Subject: 24 V control transformer for our furnaces and air handlers

We need a small open-frame control transformer with flying leads. It feeds the thermostat, contactors and control board in our furnaces and air handlers. One unit has to serve every site, so it must accept 120, 208 or 240 V, at 50 or 60 Hz. We expect to take 200,000 a year.

It must give 24 V within 5% at 40 VA, continuously, with the cabinet air at 40 °C. The output has to qualify as Class 2: no more than 30 V unloaded, and under 8 A within a minute of a short circuit. A short or a lasting overload must end safely. We replace the whole unit afterwards, so it need not reset.

It screws to an earthed sheet-metal panel with two No. 8 or M4 screws, 79.38 mm (3 1/8 in) apart. Without its leads it must fit a space 100 mm along the screw line, 65 mm across it and 65 mm off the panel. It should weigh no more than 800 g, because the installer holds it up with one hand.

The leads are 18 AWG with 600 V insulation, at least 250 mm long outside the unit. Our colours are black for common, white for 120 V, red for 208 V and orange for 240 V, with blue and yellow on the 24 V side. Each must stand a steady 44 N pull for a minute.

The cabinet is dry and closed in use, but a finger must not reach a bare mains part while the door is open. We ask for at least 5 mm over surfaces between mains and the 24 V side, and 3 mm between mains and the core.

Our target is 6 dollars each, delivered in bulk.

---

**What 40 VA and 30 V leave to work with**

Full load is 40 / 24 = 1.67 A. The output may not fall below 22.8 V hot, nor exceed 30 V unloaded. The windings' resistance must fit between those limits, and that sets the size of the core.

The other load cases are 50 Hz, which gives the highest flux; a dead short; a slow overload too small to look like a short; and 44 N on any one lead.

**A core that is neither too soft nor too heavy**

A toroid would be light, but about 1,700 turns must be threaded through its hole, and it needs separate mounting parts. At 6 dollars I choose an E and I core with a coil wound on a bobbin.

The core is 66.68 x 55.57 mm with a 22.2 mm stack. Its tongue is 22.23 mm wide, and 43 sheets of 0.5 mm give 478 mm² of steel. With 752 turns on 120 V at 50 Hz, the flux density is 120 / (4.44 x 50 x 752 x 0.000478) = 1.50 T. At 60 Hz it is 1.25 T.

The secondary has 176 turns, so it gives 120 x 176 / 752 = 28.1 V unloaded. Its wire has about 0.95 ohm. The primary adds 1.0 to 1.2 ohm seen from the output, depending on the tap. At worst the cold drop is 1.67 x 2.2 = 3.7 V.

- A 60 mm core in the same proportions would have about 1.7 times the resistance. Even at 30 V unloaded it would sag to about 21 V hot.
- A 75 mm core with a square leg would run cooler but weigh about 980 g.

The sheets are M400-50A electrical steel. The windows of two Es yield two Is, so the outline wastes little. Interleaving single sheets would make a tighter magnetic joint, but it takes 86 insertions. I interlock each stack in the die, butt the two together and weld a seam on each side. The butt joint must be clamped while it is welded, because a gap raises the magnetising current.

**Two windings side by side**

Winding the secondary over the primary is the usual alternative. For 5 mm of creepage it needs about 2.5 mm of margin at each end, which leaves 25.8 mm of the 30.8 mm between flanges. A 2.8 mm divider leaves 28.0 mm, needs no margin tape, and adds leakage that helps to limit a short.

The primary section is 15.3 mm wide and the secondary's 12.7 mm. The primary continues to 1,303 turns for 208 V and 1,504 for 240 V, in the ratio 1 : 1.733 : 2. Its first part is 0.29 mm wire. The rest carries less current and is 0.212 mm. In plain layers the primary builds 8.1 mm and the 0.71 mm secondary 8.4 mm, in 9.5 mm of room. Thicker grade 2 enamel would not fit the primary.

**Keeping mains away from steel and from 24 V**

Outside the core the divider stands 3 mm above the copper, so the path over it is 3 + 2.4 + 3 = 8.4 mm. In the core's windows it can stand only 0.8 mm above the copper. That path would be 0.8 + 2.8 + 0.8 = 4.4 mm, which is too short, and the core leg is closer still.

A folded polyester film liner in each window solves both. One flap goes behind the primary's flange and the other into a groove in the divider. The path to the core becomes 0.8 + 1.1 + 2.5 = 4.4 mm, or about 4.2 mm after draft. At the mains wire slots a bobbin ledge gives 2.8 + 1.2 = 4.0 mm.

Mains joints lie on one face of the core and 24 V joints on the other. The mains leads cross the secondary on an aramid pad under its outer tape.

**Ending a short and a slow overload**

A short starts at no more than 28.1 / 2.0 = 14 A. A thermal fuse is too slow for that, so a 3 A time-lag link sits in the secondary. The link may carry a slow overload of 2.5 to 3 A, so a 125 °C thermal fuse lies on the primary's tape, in series with the black lead. Both are bought parts and neither resets.

**Leads that pull on plastic, not on solder**

A moulded saddle sits on each coil. Three pairs of teeth, 2.2 mm apart, bite each 2.8 mm jacket. A pull pushes the mains saddle against the divider and the other against the flange, so the solder joints stay out of the load path. The mains saddle has five cells that part its joints, and its deck holds the thermal fuse down. Polyester tape binds both saddles.

**Covers and foot**

One cover design serves both faces, so one tool makes all 400,000 a year. It is 46 x 35.6 x 18 mm with 1 mm walls. Four lugs on the bobbin catch its end walls by 0.44 mm. A notch closes over the leads and keeps them in the flange's slots.

The foot is a 90.55 x 20 x 1.2 mm strip of galvanised DX51D, spot-welded to the I stack. It carries the mounting holes and earths the core without a separate lead.

**Processes at 200,000 a year**

- Core and foot: progressive dies. The core has no bolt holes, and the foot stays flat.
- Bobbin and saddles: injection moulded in flame-retardant PA6-GF30. The bobbin needs slides for its bore and lugs. The saddles part at the deck and need none.
- Covers: injection moulded in PA6 V0, with small slides for the snap windows.
- Windings and tape: one multi-spindle winder, with one tape width for each section.
- Liners, pad and label: steel-rule dies. The liners are then folded hot.

**Order of assembly**

1. Wind both coils and tape them. Place the pad and the thermal fuse.
2. Fit the secondary's saddle, link and leads, and tape them down. The mains leads cross this tape, so their saddle follows.
3. Stick in the liners. Push in the E stack, add the I stack, clamp and weld. Weld on the foot.
4. Dip in varnish, keeping the foot's ears bare for the earth contact.
5. Snap the covers on wet and cure at 90 °C, below the 100 °C that the thermal fuse can hold for good.
6. Test, shrink a cap onto each of the white, red and orange leads, then stick on the label.

**Check against the brief**

- Three supplies, 50 and 60 Hz: met; 1.50 T at worst.
- 24 V within 5%: to be tested. On the 120 V tap I estimate 24.3 V cold and 23.1 V hot in free air; on the 240 V tap, about 24.8 V cold.
- 30 V unloaded: met, 28.1 V.
- Under 8 A within a minute: to be tested; the link should open in seconds.
- Continuous load at 40 °C: to be tested. I estimate a 60 K rise in free air, and up to 4 K more at 50 Hz, against a 130 °C insulation class.
- Safe end to an overload: not met yet. This is the weakest point. The thermal fuse lies outside the coil and lags it, so a sudden 4 to 5 A may take the primary past 200 °C for a short time. Before release the fuse must move in among the primary's layers, with a higher rating found by test, because the copper there reaches 40 + 60 + 4 = 104 °C at full load and the present fuse holds only 100 °C. Its place has to be worked out too: it is 2.3 mm thick and the primary leaves 9.5 - 8.1 = 1.4 mm in the core's windows, so it must lie outside them, with an insulated way out for its legs. The model doesn't have this change: its thermal fuse still lies on the primary's tape.
- Screws: met; 4.76 mm holes at 79.38 mm.
- Space: met; 90.6 x 58.2 mm on the panel, 57.1 mm high.
- Mass: met, 689 g.
- Leads: met; 18 AWG, 600 V, in the colours asked for, about 305 mm outside the covers.
- 44 N pull: to be tested; I estimate a grip of 60 N.
- Finger protection: met. Left bare, the stripped ends of the two unused leads would be live, so the white, red and orange leads each have an insulating cap, shrunk over the strands and 6 mm of the jacket. The installer cuts off only the cap of the one in use. This adds three small bought parts to the cost. The gaps around the mains leads are about 2 mm at most.
- Creepage: met; at least 4.0 mm to the core and about 6.5 mm to the 24 V side.
- 6 dollars: not costed. The scrapless core, whole-stack assembly, welds and shared cover serve it, but materials, bought parts, tools, labour and freight must be priced before release.

Two smaller points stay open. The blue lead turns at a 4.5 mm centreline radius, which is tight for a 2.8 mm jacket. Unless the wire's maker allows that bend, its joint must move back toward the divider to widen the turn. The covers have 0.2 mm of play at their lugs, which the varnish must take up; if cured samples still rattle, the snap windows must be made smaller.

design.py (build123d, millimetres) builds the pieces and their assembly, and ends with product, the parts list, where each made piece names the folder of its shop programs. Its other words: bodies: what moves as one, the first standing still; joins: how the copies of a body hold; cables: drawn only; order: each copy with the way it comes from, and how far; part_of: the larger machine; in_place: wound, tied or threaded where it sits; yearly: how many are made in a year; spec: the ratings, loads, sizes and flows of such a product; harnesses: wires and cables with their ends, holds and runs, cut to length.

FILE: design.py
"""40 VA control transformer, 120/208/240 V to 24 V, with a foot and six leads.

Core, bobbin and windings are drawn about the middle of the coil: y is its axis, z runs through the stack.
Each side is drawn with its wire ends up; the primary side is then turned over, about y.
"""
from math import copysign, radians, tan

from build123d import *


DRAFT = 0.5
SLOPE = tan(radians(DRAFT))

# Core: EI-87, the inch size next to EI core 66; tongue a/3, windows a/6 x a/2
CORE_W, STACK = 66.68, 22.2
SHEET = 0.5  # 43 sheets at a stacking factor of 0.97
LEG = CORE_W / 6
WINDOW_L = CORE_W / 2
CORE_END = WINDOW_L / 2 + LEG
SEAM_W, SEAM_DEPTH, BEAD_W, BEAD_H = 7, 1.1, 4.5, 0.8  # weld notches across the sheets

# Foot: for two No. 8 or M4 screws at 3 1/8 inch centres
FOOT_L, FOOT_W, FOOT_T = 90.55, 20, 1.2
MOUNT_D, MOUNT_PITCH = 4.76, 79.38
SPOT_D, SPOT_H, SPOT_PITCH = 7, 0.25, 54  # weld spots, pushed out toward the core so that the zinc fume gets away
PILOT_D, PILOT_PITCH = 3.2, 35.5

# Bobbin: EI bobbin 66, its bore 0.4 over tongue and stack
BORE, TUBE_WALL, TUBE_R, LEAD_IN = 22.6, 1, 1, 0.4
TUBE = BORE / 2 + TUBE_WALL
BOBBIN_L, FLANGE_W, FLANGE_H, FLANGE_T, FLANGE_R = 33, 43.6, 52, 1.1, 1.5
DIVIDER_T, DIVIDER_H, DIVIDER_R = 2.8, 48, 8  # 8 of creepage over its top
GROOVE_W, GROOVE_DEPTH = 0.6, 2.7  # in the divider's sides, where the windows keep it low
LUG_PITCH, LUG_W, LUG_H, LUG_OUT, LUG_LAND = 37, 2.4, 3.3, 0.7, 0.6
CATCH_H = 5.2  # from the core's face to the lugs
TAB_PITCH, TAB_W, TAB_T, TAB_OUT = 29.5, 6.5, 1.2, 2.8
TAB_END, TAB_Z = BOBBIN_L / 2 + TAB_OUT, BORE / 2 + TAB_T
NARROW_X, WIDE_X, SLOT_Z = -0.8, 6.5, 21.5
SLOTS = [(NARROW_X, 3.2), (WIDE_X, 9.2)]  # lead slots: middle, width
WIRE_SLOT_W = 1.2
PLAY = 0.2

# Windings: turns, wire, and the depths from the tube between which each lies
# Grade 1 enamel makes the wires 0.324, 0.24 and 0.762 over all: in plain layers the primary builds 8.1 and the secondary 8.4, of 9.5
BUILD, WHITE_TAP, RED_TAP = 8.7, 5.6, 7.8
COILS = {
    120: (752, 0.29, 0, WHITE_TAP),  # black to white; 16 layers of 47; 1.25 T at 60 Hz, 1.5 T at 50 Hz
    208: (551, 0.212, WHITE_TAP, RED_TAP),  # white to red; 8.7 layers of 63
    240: (201, 0.212, RED_TAP, BUILD),  # red to orange; the rest of that layer and 3 more
    24: (176, 0.71, 0, BUILD),
}
AMPS = {120: 0.41, 208: 0.24, 240: 0.21, 24: 1.67}
SEC_W = 12.7
PRI_W = BOBBIN_L - 2 * FLANGE_T - DIVIDER_T - SEC_W
SEC_Y = -BOBBIN_L / 2 + FLANGE_T + SEC_W / 2
PRI_Y = BOBBIN_L / 2 - FLANGE_T - PRI_W / 2
DIVIDER_Y = SEC_Y + (SEC_W + DIVIDER_T) / 2

# Insulation and label
TAPE_T = 0.2
WRAP_Z = TUBE + BUILD + TAPE_T
LINER_T, LINER_L, LINER_FLAP, LINER_R = 0.1, 34, 2.5, 2.2
LINER_W = BOBBIN_L / 2 - DIVIDER_Y - GROOVE_W / 2
LINER_Y = (BOBBIN_L - LINER_W) / 2
PAD_W, PAD_L, PAD_T = 2 * (TUBE - TUBE_R), SEC_W, 0.5
LABEL_L, LABEL_W, LABEL_T = 50, 18, 0.1
CUT_R = 1.5  # corners of pad and label

# Thermal fuse and fusible link; each leg has 6 free for a heat sink while it is soldered
FUSE_W, FUSE_L, FUSE_T, FUSE_PITCH, FUSE_WIRE, FUSE_LEG, FUSE_LAP = 5.2, 4.1, 2.3, 3.7, 0.55, 3.5, 5
LINK_D, LINK_L, LINK_WIRE, LINK_PITCH, LINK_LEG = 2.8, 7.1, 0.64, 15, 5.5

# Saddles: they hold the leads off the coil, grip their jackets and part the joints
LEAD_D, GRIP_W = 2.8, 2.2
DECK_T, RIB_T, CELL = 0.8, 1, 4.4
TOOTH_T, TOOTH_PITCH, TEETH = 0.8, 1.8, 3
SEAT = Location((0, -SLOPE * WRAP_Z))  # each lies against the drafted wall in front of it
GRIP_L = (TEETH - 1) * TOOTH_PITCH + TOOTH_T
PRI_GRIP_Y, SEC_GRIP_Y = PRI_Y - (PRI_W - GRIP_L) / 2, SEC_Y - (SEC_W - GRIP_L) / 2
CELL_X = {name: (i - 2) * CELL for i, name in enumerate(["start", "black", "white", "red", "orange"])}
PRI_DECK_L, PRI_DECK_Z, PRI_JOINT_Y = 7.5, WRAP_Z + FUSE_T + DECK_T, 10
SEC_SADDLE_W, SEC_DECK_Z, SEC_JOINT_Y, WELL_W, WELL_L = 36, 22.7, -7, 5.5, 9.5
FUSE_X, FUSE_Y = CELL_X["black"] - FUSE_PITCH / 2, 3
LINK_X, LINK_Y = NARROW_X - LINK_PITCH / 2, -5

# Sections: middle, width, height of the saddle's deck, y of the joints
PRIMARY, SECONDARY = (PRI_Y, PRI_W, PRI_DECK_Z, PRI_JOINT_Y), (SEC_Y, SEC_W, SEC_DECK_Z, SEC_JOINT_Y)

# Start and finish of each winding: x, and the height of the floor of its slot in the flange
WIRE = {coil: sizes[1] for coil, sizes in COILS.items()}
BLUE_X, FINISH_Z = 13, 19
ENDS = {
    120: [(FUSE_X - (FUSE_PITCH + FUSE_WIRE + WIRE[120]) / 2, TAB_Z), (CELL_X["white"], TUBE + WHITE_TAP - 2 * WIRE[120])],
    208: [(CELL_X["white"] + (WIRE[120] + WIRE[208]) / 2, TUBE + WHITE_TAP), (CELL_X["red"], TUBE + RED_TAP - 2 * WIRE[208])],
    240: [(CELL_X["red"] + WIRE[240], TUBE + RED_TAP), (CELL_X["orange"], TUBE + BUILD - 2 * WIRE[240])],
    24: [(BLUE_X, TAB_Z), (LINK_X - (LINK_PITCH - LINK_WIRE - WIRE[24]) / 2, FINISH_Z)],
}

# Covers
COVER_W, COVER_L, COVER_H, COVER_R = 46, 35.6, 18, 1.3
WALL = 1
NOTCH_X, NOTCH_W, NOTCH_H, NOTCH_R = 4.3, 14.2, 14.6, 1
RIM_RELIEF = TAB_Z - STACK / 2
MID = COVER_H + STACK / 2  # height of the coil's axis
UPRIGHT, TURNED = Location((0, 0, MID)), Location((0, 0, MID), (0, 180, 0))

# Leads: 18 AWG style 1015, about 305 long outside the covers, loosely coiled round the primary cover
STRANDS_D, STRIP_L, LOOP_R, LEAD_STEPS, LEAD_PULL = 1.3, 12.7, 4.5, 70, 44
EXIT_Z = SEC_DECK_Z + LEAD_D / 2
# Free lengths from the joint to the grip, and from there to the end
LEAD_L = {"black": (5, 329), "white": (7, 328), "red": (7, 328), "orange": (7, 332), "blue": (10, 313), "yellow": (2, 315)}
LEAD_WAYS = {
    "blue": [(9, -22, 52.5), (15, -25, 53), (30.5, -22, 49.5), (43.5, -18.5, 45), (54.5, -11.5, 40), (63, -2.5, 33.5),
             (63.5, 4.5, 27), (54.5, 13, 18), (45, 18.5, 14), (32.5, 20, 13.5), (10, 21, 14.5), (-20, 21.5, 16),
             (-27, 18, 16), (-27.5, -13.5, 16), (-24, -20.5, 16), (-16.5, -26.5, 15.5), (-12.5, -31.5, 16),
             (-11, -38.5, 15.5), (-9.5, -47.5, 16), (-4.5, -52.5, 18.5), (3.5, -53.5, 23), (13, -50.5, 28.5),
             (24, -46, 35), (34, -39.5, 41.5)],
    "yellow": [(1.5, -22, 52), (6, -25, 51.5), (15.5, -27, 48.5), (26, -29, 45), (37, -30.5, 42), (45.5, -30, 39),
               (57.5, -21, 29.5), (59, -13.5, 23), (56.5, -5, 17), (51.5, 3, 13), (44.5, 8.5, 11.5), (27.5, 19, 10),
               (11.5, 20, 11), (-21, 21.5, 12), (-25.5, 16.5, 13), (-25, -13, 13.5), (-24.5, -20.5, 12.5),
               (-19.5, -28.5, 12.5), (-17, -36, 12), (-13, -43.5, 12), (-7, -48.5, 13), (4.5, -52, 16),
               (16, -52.5, 20.5), (29.5, -51, 26.5), (40.5, -47.5, 32)],
    "black": [(3.5, -22.5, 6), (9, -25, 6), (19, -26, 6), (31, -25.5, 6.5), (42.5, -20.5, 9.5), (50, -13.5, 14),
              (53.5, -4, 19), (53, 7.5, 21), (47.5, 17, 22), (40.5, 24.5, 19), (28, 27.5, 14), (7.5, 26.5, 11),
              (-21, 22, 8.5), (-26.5, 17, 10), (-26.5, -14, 10), (-23.5, -21, 8.5), (-15.5, -28, 8.5), (-5, -37.5, 9),
              (6, -46, 11), (18.5, -52, 14), (32, -51.5, 20), (42, -47, 26), (52.5, -41, 32)],
    "white": [(-1.5, -22, 8), (4, -25.5, 11.5), (12, -24.5, 13.5), (25.5, -20, 13), (39, -13.5, 10.5), (47, -6, 11),
              (47.5, 3.5, 15), (41.5, 15, 12.5), (25, 22.5, 5.5), (9.5, 26, 3), (-21, 27, 2), (-27.5, 19, 3.5),
              (-28, -9.5, 4), (-27, -21.5, 3), (-19, -31.5, 2.5), (-6, -46, 1.5), (4, -51, 1.5), (16, -54, 1.5),
              (30, -52, 2), (40, -45, 2.5), (47.5, -37, 3), (53.5, -29.5, 3.5)],
    "red": [(-4, -23, 4.5), (2, -26, 3), (15, -24.5, 2.5), (29.5, -21.5, 4), (42, -16, 7.5), (48.5, -9.5, 11.5),
            (51, 0, 17), (50, 11.5, 18), (42, 19.5, 18.5), (27.5, 23.5, 13.5), (7.5, 23.5, 9), (-20.5, 21.5, 5),
            (-26, 17.5, 6.5), (-26, -14, 6.5), (-23, -22.5, 5), (-12, -34, 4.5), (-4.5, -39.5, 2.5), (4, -43, 2.5),
            (17, -46.5, 2), (32.5, -44, 3.5), (45.5, -36.5, 9), (53, -27, 15)],
    "orange": [(-7.5, -22.5, 7), (-0.5, -27, 7.5), (9.5, -28.5, 9.5), (23, -28, 12.5), (36.5, -25, 16),
               (46.5, -20.5, 19.5), (53.5, -14.5, 23), (60, -5, 26.5), (59.5, 6, 27), (55, 14.5, 24.5),
               (48.5, 20, 19.5), (32.5, 24, 11.5), (12, 25, 6.5), (-21.5, 22.5, 2), (-25, 17, 2), (-25, -11.5, 1.5),
               (-23.5, -21, 1.5), (-7, -30, 3), (-0.5, -31.5, 4.5), (7, -37, 4.5), (15.5, -43, 5), (29.5, -47.5, 8.5),
               (37.5, -48, 11.5), (42, -46, 14)],
}
STRIP_WAY = (0.3, 0.7, 0.65)
# Caps shrunk over the stripped ends of the taps, of which two stay unused but live
CAPPED, CAP_D, CAP_LAP, CAP_END = ("white", "red", "orange"), 3.8, 6, 1


def weld_seams():
    """Both sides of the core: a shallow notch over the joint, with the nib that the torch melts into the bead."""
    with BuildSketch() as seams:
        with Locations((CORE_W / 2, -WINDOW_L / 2)):
            Ellipse(SEAM_DEPTH, SEAM_W / 2)
            with Locations((-SEAM_DEPTH, 0)):
                Ellipse(BEAD_H, BEAD_W / 2, mode=Mode.SUBTRACT)
        mirror(about=Plane.YZ)
    return seams.sketch


def make_e_stack():
    with BuildPart() as stack:
        with BuildSketch():
            with Locations((0, LEG / 2)):
                Rectangle(CORE_W, WINDOW_L + LEG)
            with GridLocations(3 * LEG, 0, 2, 1):
                Rectangle(LEG, WINDOW_L, mode=Mode.SUBTRACT)
            add(weld_seams(), mode=Mode.SUBTRACT)
        extrude(amount=STACK / 2, both=True)
    return stack.part


def make_i_stack():
    with BuildPart() as stack:
        with BuildSketch():
            with Locations((0, LEG / 2 - CORE_END)):
                Rectangle(CORE_W, LEG)
            add(weld_seams(), mode=Mode.SUBTRACT)
        extrude(amount=STACK / 2, both=True)
    return stack.part


def make_foot():
    with BuildPart() as foot:
        with BuildSketch():
            SlotOverall(FOOT_L, FOOT_W)
            for d, pitch in (MOUNT_D, MOUNT_PITCH), (SPOT_D, SPOT_PITCH), (PILOT_D, PILOT_PITCH):
                with GridLocations(pitch, 0, 2, 1):
                    Circle(d / 2, mode=Mode.SUBTRACT)
        extrude(amount=FOOT_T)
        # Half-sheared weld spots
        with BuildSketch(Plane.XY.offset(-SPOT_H)), GridLocations(SPOT_PITCH, 0, 2, 1):
            Circle(SPOT_D / 2)
        extrude(amount=FOOT_T)
    return foot.part


def bobbin_bore():
    """The room for the centre leg, drafted from both ends to its middle."""
    mouth = BORE + 2 * SLOPE * TAB_END
    with BuildPart() as bore:
        with BuildSketch(Plane.XY.offset(-TAB_END)):
            Rectangle(mouth, mouth)
        extrude(amount=TAB_END, taper=DRAFT)
        mirror(about=Plane.XY)
    return bore.part.rotate(Axis.X, 90)


def make_bobbin():
    flange_y = (BOBBIN_L - FLANGE_T) / 2
    with BuildPart() as bobbin:
        # Upper half of the tube
        with BuildSketch():
            Rectangle(2 * TUBE, 2 * flange_y)
        extrude(amount=TUBE, taper=DRAFT)
        fillet(bobbin.edges().filter_by(Axis.Y).group_by(Axis.Z)[-1], TUBE_R)
        # Divider between the windings, grooved for the liners
        with BuildSketch(), Locations((0, DIVIDER_Y)):
            Rectangle(FLANGE_W, DIVIDER_T)
        extrude(amount=DIVIDER_H / 2, taper=DRAFT)
        fillet(bobbin.edges().filter_by(Axis.Y).group_by(Axis.Z)[-1], DIVIDER_R)
        with BuildSketch(), Locations((0, DIVIDER_Y)), GridLocations(FLANGE_W, 0, 2, 1):
            Rectangle(2 * GROOVE_DEPTH, GROOVE_W)
        extrude(amount=DIVIDER_H / 2, taper=-DRAFT, mode=Mode.SUBTRACT)
        # Flanges, drafted inside and flat outside
        with BuildSketch(), GridLocations(0, BOBBIN_L, 1, 2):
            Rectangle(FLANGE_W, 2 * FLANGE_T)
        extrude(amount=FLANGE_H / 2, taper=DRAFT)
        Box(2 * FLANGE_W, BOBBIN_L, 2 * FLANGE_H, mode=Mode.INTERSECT)
        fillet(bobbin.edges().filter_by(Axis.Y).group_by(Axis.Z)[-1], FLANGE_R)
        # Lead slots in the flange next to the foot
        with BuildSketch(Plane.XZ.offset(flange_y)):
            for x, width in SLOTS:
                with Locations((x, FLANGE_H / 2)):
                    RectangleRounded(width, FLANGE_H - 2 * SLOT_Z, 0.8)
        extrude(amount=FLANGE_T, both=True, mode=Mode.SUBTRACT)
        # Ramped lugs for the covers
        root, tip, z = BOBBIN_L / 2, BOBBIN_L / 2 + LUG_OUT, STACK / 2 + CATCH_H
        with BuildSketch(Plane.YZ.offset(-LUG_PITCH / 2), Plane.YZ.offset(LUG_PITCH / 2)):
            Polygon((root, z), (tip, z), (tip, z + LUG_LAND), (root, z + LUG_H), align=None)
            mirror(about=Plane.YZ)
        extrude(amount=LUG_W / 2, both=True)
        # Tabs that reach over the core's face, bevelled to lead the stack in
        with BuildSketch(Plane.XY.offset(BORE / 2)) as tabs:
            with Locations((0, -(TAB_END + flange_y) / 2)), GridLocations(TAB_PITCH, 0, 2, 1):
                Rectangle(TAB_W, TAB_END - flange_y)
            # At the far end they are one ledge, which keeps the mains wires' slots 4 from the core
            with Locations((0, (TAB_END + flange_y) / 2)):
                Rectangle(TAB_PITCH + TAB_W, TAB_END - flange_y)
            fillet(tabs.vertices().filter_by(lambda v: abs(v.Y) > BOBBIN_L / 2), 0.6)
        extrude(amount=TAB_T)
        with BuildSketch(Plane.YZ), Locations((-TAB_END, BORE / 2), (TAB_END, BORE / 2)):
            RegularPolygon(LEAD_IN, 4)
        extrude(amount=FLANGE_W / 2, both=True, mode=Mode.SUBTRACT)
        # Lead-in at the sides of the bore
        with BuildSketch(), GridLocations(BORE + SLOPE * BOBBIN_L, BOBBIN_L, 2, 2):
            RegularPolygon(LEAD_IN, 4)
        extrude(amount=BORE / 2, mode=Mode.SUBTRACT)
        # The lower half is the same, turned about the coil's axis
        add(bobbin.part.rotate(Axis.Y, 180))
        add(bobbin_bore(), mode=Mode.SUBTRACT)
        # Slots in which the wire ends rise, clear of the later turns
        for coil, ends in ENDS.items():
            side = 1 if coil == 24 else -1
            with BuildSketch(Plane.XZ.offset(side * flange_y)):
                for x, floor in ends:
                    with Locations((side * x, side * FLANGE_H / 2)):
                        Rectangle(WIRE_SLOT_W, FLANGE_H - 2 * floor)
            extrude(amount=FLANGE_T, both=True, mode=Mode.SUBTRACT)
    return bobbin.part


def coil_outline(depth):
    with BuildSketch() as outline:
        RectangleRounded(2 * (TUBE + depth), 2 * (TUBE + depth), TUBE_R + depth)
    return outline.sketch


def wound(section, wire, inner, outer, ends=()):
    """Wire or tape between two depths; each wire end rises in its flange slot and is folded back to its joint"""
    y, width, deck_z, joint_y = section
    slot_y, top = copysign((BOBBIN_L - wire) / 2, y), deck_z + LEAD_D / 2
    with BuildPart() as coil:
        with BuildSketch(Plane.XZ.offset(-y)):
            add(coil_outline(outer))
            add(coil_outline(inner), mode=Mode.SUBTRACT)
        extrude(amount=width / 2, both=True)
        for x, floor in ends:
            z = floor + wire
            with BuildLine():
                FilletPolyline((x, y, z), (x, slot_y, z), (x, slot_y, top), (x, joint_y, top), radius=wire)
            with BuildSketch(Plane.XZ.offset(-y)), Locations((x, z)):
                Circle(wire / 2)
            sweep()
    return coil.part


def make_primary_120():
    return wound(PRIMARY, *COILS[120][1:], ENDS[120])


def make_primary_208():
    return wound(PRIMARY, *COILS[208][1:], ENDS[208])


def make_primary_240():
    return wound(PRIMARY, *COILS[240][1:], ENDS[240])


def make_secondary():
    return wound(SECONDARY, *COILS[24][1:], ENDS[24])


def make_primary_wrap():
    return wound(PRIMARY, 0, BUILD, BUILD + TAPE_T)


def make_secondary_wrap():
    return wound(SECONDARY, 0, BUILD, BUILD + TAPE_T)


def binding(section, *over):
    """Tape drawn tight round a wrapped coil and what lies on it, each given by its width and height."""
    y, width = section[:2]
    with BuildPart() as wrap:
        with BuildSketch(Plane.XZ.offset(-y)):
            add(coil_outline(BUILD + TAPE_T))
            for across, z in over:
                with Locations((0, z / 2)):
                    Rectangle(across, abs(z))
            inside = make_hull()
            offset(amount=TAPE_T)
            add(inside, mode=Mode.SUBTRACT)
        extrude(amount=width / 2, both=True)
    return wrap.part


def make_primary_outer_wrap():
    """Binds the primary's saddle down on the thermal fuse, and shuts its cells"""
    return binding(PRIMARY, (len(CELL_X) * CELL + RIB_T, PRI_DECK_Z + LEAD_D))


def make_secondary_outer_wrap():
    """Binds the secondary's saddle, the link and the pad, and keeps the leads between the teeth"""
    return binding(SECONDARY, (SEC_SADDLE_W, SEC_DECK_Z + LEAD_D), (PAD_W, -WRAP_Z - PAD_T))


def make_liner():
    """Shrouds the primary in a window, one flap behind the flange and one in the divider's groove:
    creepage is at least 4.2 to the core and 6.5 to the secondary"""
    with BuildPart() as liner:
        with BuildSketch():
            RectangleRounded(2 * (LINER_FLAP + LINER_T), LINER_W + 2 * LINER_T, 2 * LINER_T)
            RectangleRounded(2 * LINER_FLAP, LINER_W, LINER_T, mode=Mode.SUBTRACT)
            split(bisect_by=Plane.YZ)
        extrude(amount=LINER_L / 2, both=True)
        fillet(liner.edges().filter_by(Axis.Y).group_by(Axis.X)[0], LINER_R)
    return liner.part


def saddle(section, deck, ribs, grips):
    """A deck on ribs that stand on the coil. Each lead is pressed between three pairs of teeth at its front edge."""
    y, width, z, _ = section
    with BuildPart() as body:
        with BuildSketch(Plane.XY.offset(z)):
            add(deck)
        extrude(amount=-DECK_T)
        for height in LEAD_D, TUBE - z:
            with BuildSketch(Plane.XY.offset(z)):
                add(ribs)
            extrude(amount=height, taper=DRAFT)
        with BuildSketch(Plane.XZ.offset(-y)):
            add(coil_outline(BUILD + TAPE_T))
        extrude(amount=width, both=True, mode=Mode.SUBTRACT)
        with BuildSketch(mode=Mode.PRIVATE) as pair:
            with GridLocations((CELL + GRIP_W) / 2, 0, 2, 1):
                Rectangle((CELL - GRIP_W) / 2, LEAD_D)
            chamfer(pair.vertices().sort_by_distance((0, LEAD_D))[:2], LEAD_IN)
        with BuildSketch(*[Plane.XZ.offset(width / 2 - y - i * TOOTH_PITCH) for i in range(TEETH)]):
            with Locations([(x, z + LEAD_D / 2) for x in grips]):
                add(pair.sketch)
        extrude(amount=-TOOTH_T)
    return body.part


def make_primary_saddle():
    """One cell for each mains joint, and the thermal fuse under its deck; a pull on a lead bears on the divider"""
    with BuildSketch() as deck, Locations((0, PRI_Y - (PRI_W - PRI_DECK_L) / 2)):
        Rectangle(len(CELL_X) * CELL, PRI_DECK_L)
    with BuildSketch() as ribs, Locations((0, PRI_Y)), GridLocations(CELL, 0, len(CELL_X) + 1, 1):
        Rectangle(RIB_T, PRI_W)
    with BuildPart() as body:
        add(saddle(PRIMARY, deck.sketch, ribs.sketch, [x for name, x in CELL_X.items() if name != "start"]))
        with Locations((FUSE_X, FUSE_Y, WRAP_Z)):
            Box(FUSE_W, 2 * FUSE_L, 2 * FUSE_T, mode=Mode.SUBTRACT)
    return body.part


def make_secondary_saddle():
    """Carries the link, with a well for each joint to the winding; a pull on a lead bears on the flange"""
    front, grips = SEC_Y - SEC_W / 2, (NARROW_X, WIDE_X)
    with BuildSketch() as deck:
        with Locations((0, SEC_Y)):
            Rectangle(SEC_SADDLE_W - RIB_T, SEC_W)
        with Locations((0, front)), GridLocations(SEC_SADDLE_W - 2 * RIB_T - WELL_W, 0, 2, 1):
            RectangleRounded(WELL_W, 2 * WELL_L, RIB_T / 2, mode=Mode.SUBTRACT)
    with BuildSketch() as ribs:
        with Locations((0, SEC_Y)), GridLocations(SEC_SADDLE_W - RIB_T, 0, 2, 1):
            Rectangle(RIB_T, SEC_W)
        with Locations([(x, front + GRIP_L / 2) for x in grips]), GridLocations(CELL, 0, 2, 1):
            Rectangle(RIB_T, GRIP_L)
    return saddle(SECONDARY, deck.sketch, ribs.sketch, grips)


def make_pad():
    """Covers the secondary where the mains leads pass over it"""
    with BuildPart() as pad:
        with BuildSketch():
            RectangleRounded(PAD_W, PAD_L, CUT_R)
        extrude(amount=PAD_T)
    return pad.part


def make_label():
    """Takes the ratings and the colour code of the leads"""
    with BuildPart() as label:
        with BuildSketch():
            RectangleRounded(LABEL_L, LABEL_W, CUT_R)
        extrude(amount=LABEL_T)
    return label.part


def make_thermal_fuse():
    """Opens the primary on a lasting overload; lies on the primary's wrap, its legs stepped up into two cells"""
    x, y = FUSE_PITCH / 2, FUSE_L / 2
    knee, rise = y + FUSE_LEG, (FUSE_T + LEAD_D) / 2 + DECK_T
    with BuildPart() as fuse:
        Box(FUSE_W, FUSE_L, FUSE_T)
        fillet(fuse.edges().filter_by(Axis.Y), 0.5)
        with BuildLine():
            FilletPolyline((x, y, 0), (x, knee, 0), (x, knee, rise), (x, knee + FUSE_LAP, rise), radius=0.6)
        with BuildSketch(Plane.XZ.offset(-y)), Locations((x, 0)):
            Circle(FUSE_WIRE / 2)
        mirror(sweep(), about=Plane.YZ)
    return fuse.part


def make_fusible_link():
    """Opens the secondary on a dead short, for which the thermal fuse is too slow"""
    x = LINK_PITCH / 2
    with BuildPart() as link:
        Cylinder(LINK_D / 2, LINK_L, rotation=(0, 90, 0))
        fillet(link.edges().filter_by(GeomType.CIRCLE), 0.5)
        with BuildLine():
            FilletPolyline((x, -LINK_LEG), (x, 0), (-x, 0), (-x, -LINK_LEG), radius=0.9)
        with BuildSketch(Plane.XZ.offset(LINK_LEG)), Locations((x, 0)):
            Circle(LINK_WIRE / 2)
        sweep()
    return link.part


def cover_block(wall=0):
    """The cover's outside, or, less its walls, its inside."""
    with BuildPart() as block:
        with BuildSketch():
            Rectangle(COVER_W - 2 * wall, COVER_L - 2 * wall)
        extrude(amount=COVER_H - wall, taper=DRAFT)
        fillet(block.edges() - block.edges().group_by(Axis.Z)[0], max(COVER_R - wall, 0.4))
    return block.part


def snap_windows(reach):
    """Through both end walls."""
    with BuildPart() as windows:
        with BuildSketch(Plane.XZ), Locations((0, CATCH_H + LUG_H / 2)), GridLocations(LUG_PITCH, 0, 2, 1):
            Rectangle(LUG_W + 2 * PLAY, LUG_H + 2 * PLAY)
        extrude(amount=reach, both=True)
    return windows.part


def make_cover():
    with BuildPart() as cover:
        add(cover_block())
        add(cover_block(WALL), mode=Mode.SUBTRACT)
        # The end walls stop short of the core and sit on the bobbin's tabs
        Box(COVER_W - 2 * WALL - PLAY, COVER_L, 2 * RIM_RELIEF, mode=Mode.SUBTRACT)
        # Lead notch, rounded at its top and its mouth
        with BuildSketch(Plane.XZ), Locations((NOTCH_X, NOTCH_H / 2)):
            Trapezoid(NOTCH_W, NOTCH_H, 90 - 2 * DRAFT)
        extrude(amount=COVER_L, mode=Mode.SUBTRACT)
        fillet(cover.edges().filter_by(Axis.Y).filter_by_position(Axis.X, NOTCH_X - NOTCH_W, NOTCH_X + NOTCH_W), NOTCH_R)
        add(snap_windows(COVER_L), mode=Mode.SUBTRACT)
    return cover.part


def lead(colour, net, amps, on, holder, after, place, joint, out, loop, grip, slot_x):
    """One lead: from its solder joint, through the saddle's teeth and the flange's slot to its free end."""
    joint, grip, slot, *loop = [(place * Pos(p)).position for p in (joint, grip, (slot_x, -BOBBIN_L / 2, EXIT_Z), *loop)]
    points = [slot, *map(Vector, LEAD_WAYS[colour])]
    way = Spline(points, tangents=[(0, -1, 0), (points[-1] - points[-2]).normalized()], tangent_scalars=(1, 1))
    outside = [way @ (i / LEAD_STEPS) for i in range(LEAD_STEPS)]
    return {"name": f"{colour.title()} lead", "after": after,
            "ends": {"joint": {"on": on, "by": "solder", "at": joint, "out": out},
                     "free": {"by": "open", "at": points[-1], "out": -(way % 1)}},
            "holds": {"grip": {"by": holder, "at": grip, "along": (0, -1, 0)}},
            "runs": [{"via": ["joint", LEAD_L[colour][0], *loop, "grip", LEAD_L[colour][1], *outside, "free"], "dressed": True}],
            "wires": [[net, "joint.1", "free.1", f"AWG18 600 V {colour}", amps]]}


def primary_lead(colour, net, amps, on, slot_x, joint_y=PRI_JOINT_Y):
    """Lies along its cell, then bridges the secondary"""
    x, z = CELL_X[colour], PRI_DECK_Z + LEAD_D / 2
    grip = (x, PRI_GRIP_Y, z)
    holder = "Primary saddle-1"
    return lead(colour, net, amps, on, holder, holder, TURNED, (x, joint_y, z), (0, -1, 0), [], grip, slot_x)


def secondary_lead(colour, net, on, x, y, slot_x):
    """Makes a tight quarter turn on the saddle if its joint lies to the side."""
    out, loop = (0, -1, 0), []
    if x != slot_x:
        out, loop = (-1, 0, 0), CenterArc((slot_x + LOOP_R, y - LOOP_R, EXIT_Z), LOOP_R, 90, 90).positions([0.1, 0.4, 0.7])
    grip = (slot_x, SEC_GRIP_Y, EXIT_Z)
    return lead(colour, net, AMPS[24], on, "Secondary saddle-1", "Fusible link-1", UPRIGHT, (x, y, EXIT_Z), out, loop, grip, slot_x)


def lead_end(colour):
    """The bare strands at a lead's free end, or the cap that hides them and laps the jacket."""
    way = LEAD_WAYS[colour]
    if colour in CAPPED:
        end = Vector(way[-1])
        ahead = (end - Vector(way[-2])).normalized()
        return {"d": CAP_D, "finish": "#70736e plastic",
                "through": [["frame", end - ahead * CAP_LAP, ahead], ["frame", end + ahead * (STRIP_L + CAP_END), ahead]]}
    return {"d": STRANDS_D, "finish": "tin",
            "through": [["frame", way[-1], STRIP_WAY], ["frame", Vector(STRIP_WAY) * STRIP_L + way[-1], STRIP_WAY]]}


if __name__ == "__main__":
    cover, liner = make_cover(), make_liner()
    assembly = Compound(children=[
        UPRIGHT * make_e_stack(),  # E stack-1
        UPRIGHT * make_i_stack(),  # I stack-1
        Location((0, -CORE_END - SPOT_H, MID), (90, 0, 0)) * make_foot(),  # Foot-1
        UPRIGHT * make_bobbin(),  # Bobbin-1
        TURNED * make_primary_120(),  # Primary winding 120 V-1
        TURNED * make_primary_208(),  # Primary winding 208 V-1
        TURNED * make_primary_240(),  # Primary winding 240 V-1
        UPRIGHT * make_secondary(),  # Secondary winding-1
        TURNED * make_primary_wrap(),  # Primary wrap-1
        UPRIGHT * make_secondary_wrap(),  # Secondary wrap-1
        TURNED * Location((FUSE_X, FUSE_Y, WRAP_Z + FUSE_T / 2)) * make_thermal_fuse(),  # Thermal fuse-1
        TURNED * SEAT * make_primary_saddle(),  # Primary saddle-1
        UPRIGHT * SEAT * make_secondary_saddle(),  # Secondary saddle-1
        UPRIGHT * Location((LINK_X, LINK_Y, SEC_DECK_Z + LINK_D / 2)) * make_fusible_link(),  # Fusible link-1
        TURNED * Location((0, SEC_Y, WRAP_Z)) * make_pad(),  # Pad-1
        UPRIGHT * make_secondary_outer_wrap(),  # Secondary outer wrap-1
        TURNED * make_primary_outer_wrap(),  # Primary outer wrap-1
        UPRIGHT * Location((FLANGE_W / 2 - LINER_FLAP, LINER_Y)) * liner,  # Liner-1
        TURNED * Location((FLANGE_W / 2 - LINER_FLAP, LINER_Y)) * liner,  # Liner-2
        UPRIGHT * Location((0, 0, STACK / 2)) * cover,  # Cover-1
        TURNED * Location((0, 0, STACK / 2)) * cover,  # Cover-2
        Location((0, CORE_END, MID), (-90, 0, 0)) * make_label(),  # Label-1
    ])

product = {
    "name": "40 VA control transformer, 24 VAC",
    "yearly": 200000,
    "pieces": {
        "E stack": {"folder": "e_stack", "material": "electrical steel M400-50A", "finish": "#70736e steel"},
        "I stack": {"folder": "i_stack", "material": "electrical steel M400-50A", "finish": "#70736e steel"},
        "Foot": {"folder": "foot", "material": "galvanised steel DX51D", "finish": "bright zinc steel"},
        "Bobbin": {"folder": "bobbin", "material": "PA6-GF30 V0", "finish": "#b98a55 plastic"},
        "Primary winding 120 V": {"folder": "primary_120", "material": "copper winding", "finish": "copper"},
        "Primary winding 208 V": {"folder": "primary_208", "material": "copper winding", "finish": "copper"},
        "Primary winding 240 V": {"folder": "primary_240", "material": "copper winding", "finish": "copper"},
        "Secondary winding": {"folder": "secondary", "material": "copper winding", "finish": "copper"},
        # The four wraps are self-adhesive polyester tape
        "Primary wrap": {"folder": "primary_wrap", "material": "insulation winding", "finish": "yellow plastic"},
        "Secondary wrap": {"folder": "secondary_wrap", "material": "insulation winding", "finish": "yellow plastic"},
        "Primary outer wrap": {"folder": "primary_outer_wrap", "material": "insulation winding", "finish": "yellow plastic"},
        "Secondary outer wrap": {"folder": "secondary_outer_wrap", "material": "insulation winding", "finish": "yellow plastic"},
        "Primary saddle": {"folder": "primary_saddle", "material": "PA6-GF30 V0", "finish": "#d6cc88 plastic"},
        "Secondary saddle": {"folder": "secondary_saddle", "material": "PA6-GF30 V0", "finish": "#d6cc88 plastic"},
        "Liner": {"folder": "liner", "material": "polyester film", "finish": "white plastic"},
        "Pad": {"folder": "pad", "material": "aramid paper", "finish": "#e8e0c8 paper"},
        # The fuse holds 100 C for good. It runs cooler than the primary: it lies outside the wrap, and the black lead cools its leg
        "Thermal fuse": {"bought": "thermal fuse 250 V 2 A 125 C, radial", "finish": "white plastic", "grams": 0.2},
        "Fusible link": {"bought": "axial micro fuse 125 V 3 A time-lag, 2.8 x 7.1", "finish": "green plastic", "grams": 0.2},
        "Cover": {"folder": "cover", "material": "PA6 V0", "finish": "#d6cc88 translucent plastic"},
        "Label": {"folder": "label", "material": "polyester film", "finish": "white plastic"},
    },
    "joins": [
        ["E stack-1", "I stack-1", "weld"],  # TIG without filler, a seam on each side
        ["Foot-1", "I stack-1", "weld"],  # two arc spot welds, which also earth the core
        ["Bobbin-1", "E stack-1", "glue"],
        ["Primary winding 120 V-1", "Bobbin-1", "glue"],
        ["Primary winding 208 V-1", "Primary winding 120 V-1", "glue"],  # their ends are also soldered together at the white lead
        ["Primary winding 240 V-1", "Primary winding 208 V-1", "glue"],  # likewise at the red lead
        ["Secondary winding-1", "Bobbin-1", "glue"],
        ["Primary saddle-1", "Bobbin-1", "glue"],
        ["Secondary saddle-1", "Bobbin-1", "glue"],
        ["Primary wrap-1", "Primary winding 240 V-1", "glue"],  # tapes, liners, pad and label are self-adhesive
        ["Secondary wrap-1", "Secondary winding-1", "glue"],
        ["Pad-1", "Secondary wrap-1", "glue"],
        ["Primary outer wrap-1", "Primary wrap-1", "glue"],
        ["Secondary outer wrap-1", "Secondary wrap-1", "glue"],
        ["Primary outer wrap-1", "Primary saddle-1", "glue"],
        ["Secondary outer wrap-1", "Secondary saddle-1", "glue"],
        ["Liner-1", "Bobbin-1", "glue"],
        ["Liner-2", "Bobbin-1", "glue"],
        ["Label-1", "E stack-1", "glue"],
        ["Thermal fuse-1", "Primary wrap-1", "glue"],  # bedded in the varnish
        ["Thermal fuse-1", "Primary winding 120 V-1", "solder"],  # one leg to the start; the black lead takes the other
        ["Fusible link-1", "Secondary winding-1", "solder"],  # one leg to the finish; the yellow lead takes the other
        ["Cover-1", "Bobbin-1", "snap"],
        ["Cover-2", "Bobbin-1", "snap"],
    ],
    "order": [
        {"put": ["Bobbin-1"]},
        {"put": ["Primary winding 120 V-1"], "in_place": "wound"},
        {"put": ["Primary winding 208 V-1"], "in_place": "wound"},
        {"put": ["Primary winding 240 V-1"], "in_place": "wound"},
        {"put": ["Secondary winding-1"], "in_place": "wound"},
        {"put": ["Primary wrap-1", "Secondary wrap-1"], "in_place": "wound"},
        {"put": ["Pad-1", "Thermal fuse-1"], "from": [0, 0, -1], "travel": 10},
        {"put": ["Secondary saddle-1"], "from": [0, 0, 1], "travel": 12},
        {"put": ["Fusible link-1"], "from": [0, 0, 1], "travel": 10},
        {"put": ["Secondary outer wrap-1"], "in_place": "wound"},
        {"put": ["Primary saddle-1"], "from": [0, 0, -1], "travel": 10},
        {"put": ["Primary outer wrap-1"], "in_place": "wound"},
        {"put": ["Liner-1"], "from": [1, 0, 0], "travel": 10},
        {"put": ["Liner-2"], "from": [-1, 0, 0], "travel": 10},
        {"put": ["E stack-1"], "from": [0, 1, 0], "travel": 45},
        {"put": ["I stack-1"], "from": [0, -1, 0], "travel": 15},
        {"put": ["Foot-1"], "from": [0, -1, 0], "travel": 10},
        # Varnished here, with the foot's ears and the lead ends kept bare; the covers go on wet, and the cure at 90 C beds them
        {"put": ["Cover-1"], "from": [0, 0, 1], "travel": 20},
        {"put": ["Cover-2"], "from": [0, 0, -1], "travel": 20},
        {"put": ["Label-1"], "from": [0, 1, 0], "travel": 5},
    ],
    "harnesses": [
        primary_lead("black", "Common", AMPS[120], "Thermal fuse-1", NARROW_X, FUSE_Y + FUSE_L / 2 + FUSE_LEG),
        primary_lead("white", "120 V", AMPS[120], "Primary winding 120 V-1", WIDE_X - LEAD_D - PLAY),
        primary_lead("red", "208 V", AMPS[208], "Primary winding 208 V-1", WIDE_X),
        primary_lead("orange", "240 V", AMPS[240], "Primary winding 240 V-1", WIDE_X + LEAD_D + PLAY),
        secondary_lead("blue", "24 V common", "Secondary winding-1", BLUE_X, SEC_JOINT_Y, WIDE_X),
        secondary_lead("yellow", "24 V", "Fusible link-1", NARROW_X, LINK_Y - LINK_LEG, NARROW_X),
    ],
    "cables": [lead_end(colour) for colour in LEAD_WAYS],
    "bodies": {"frame": ["E stack-1"]},
    "part_of": "furnace or air handler, in whose earthed control cabinet the foot is screwed down",
    # Volts: the highest tap; amps, ka and watts (VA): the 24 V side; it also runs on 50 Hz
    "spec": {"volts": 240, "amps": AMPS[24], "watts": 40, "hz": 60, "ka": 0.011, "watts_lost": 10, "cooling": "AN", "ip": 0, "grams": 689,
             "loads": [  # a pull on one lead, for a minute
                 {"on": "Primary saddle-1", "newtons": LEAD_PULL, "way": [0, -1, 0], "at": [0, PRI_GRIP_Y, MID - PRI_DECK_Z - LEAD_D / 2]},
                 {"on": "Secondary saddle-1", "newtons": LEAD_PULL, "way": [0, -1, 0], "at": [WIDE_X, SEC_GRIP_Y, MID + EXIT_Z]}],
             "mates": [["E stack-1", "EI core 66"], ["Bobbin-1", "EI bobbin 66"], ["Foot-1", f"holes {MOUNT_PITCH}"]]},
}
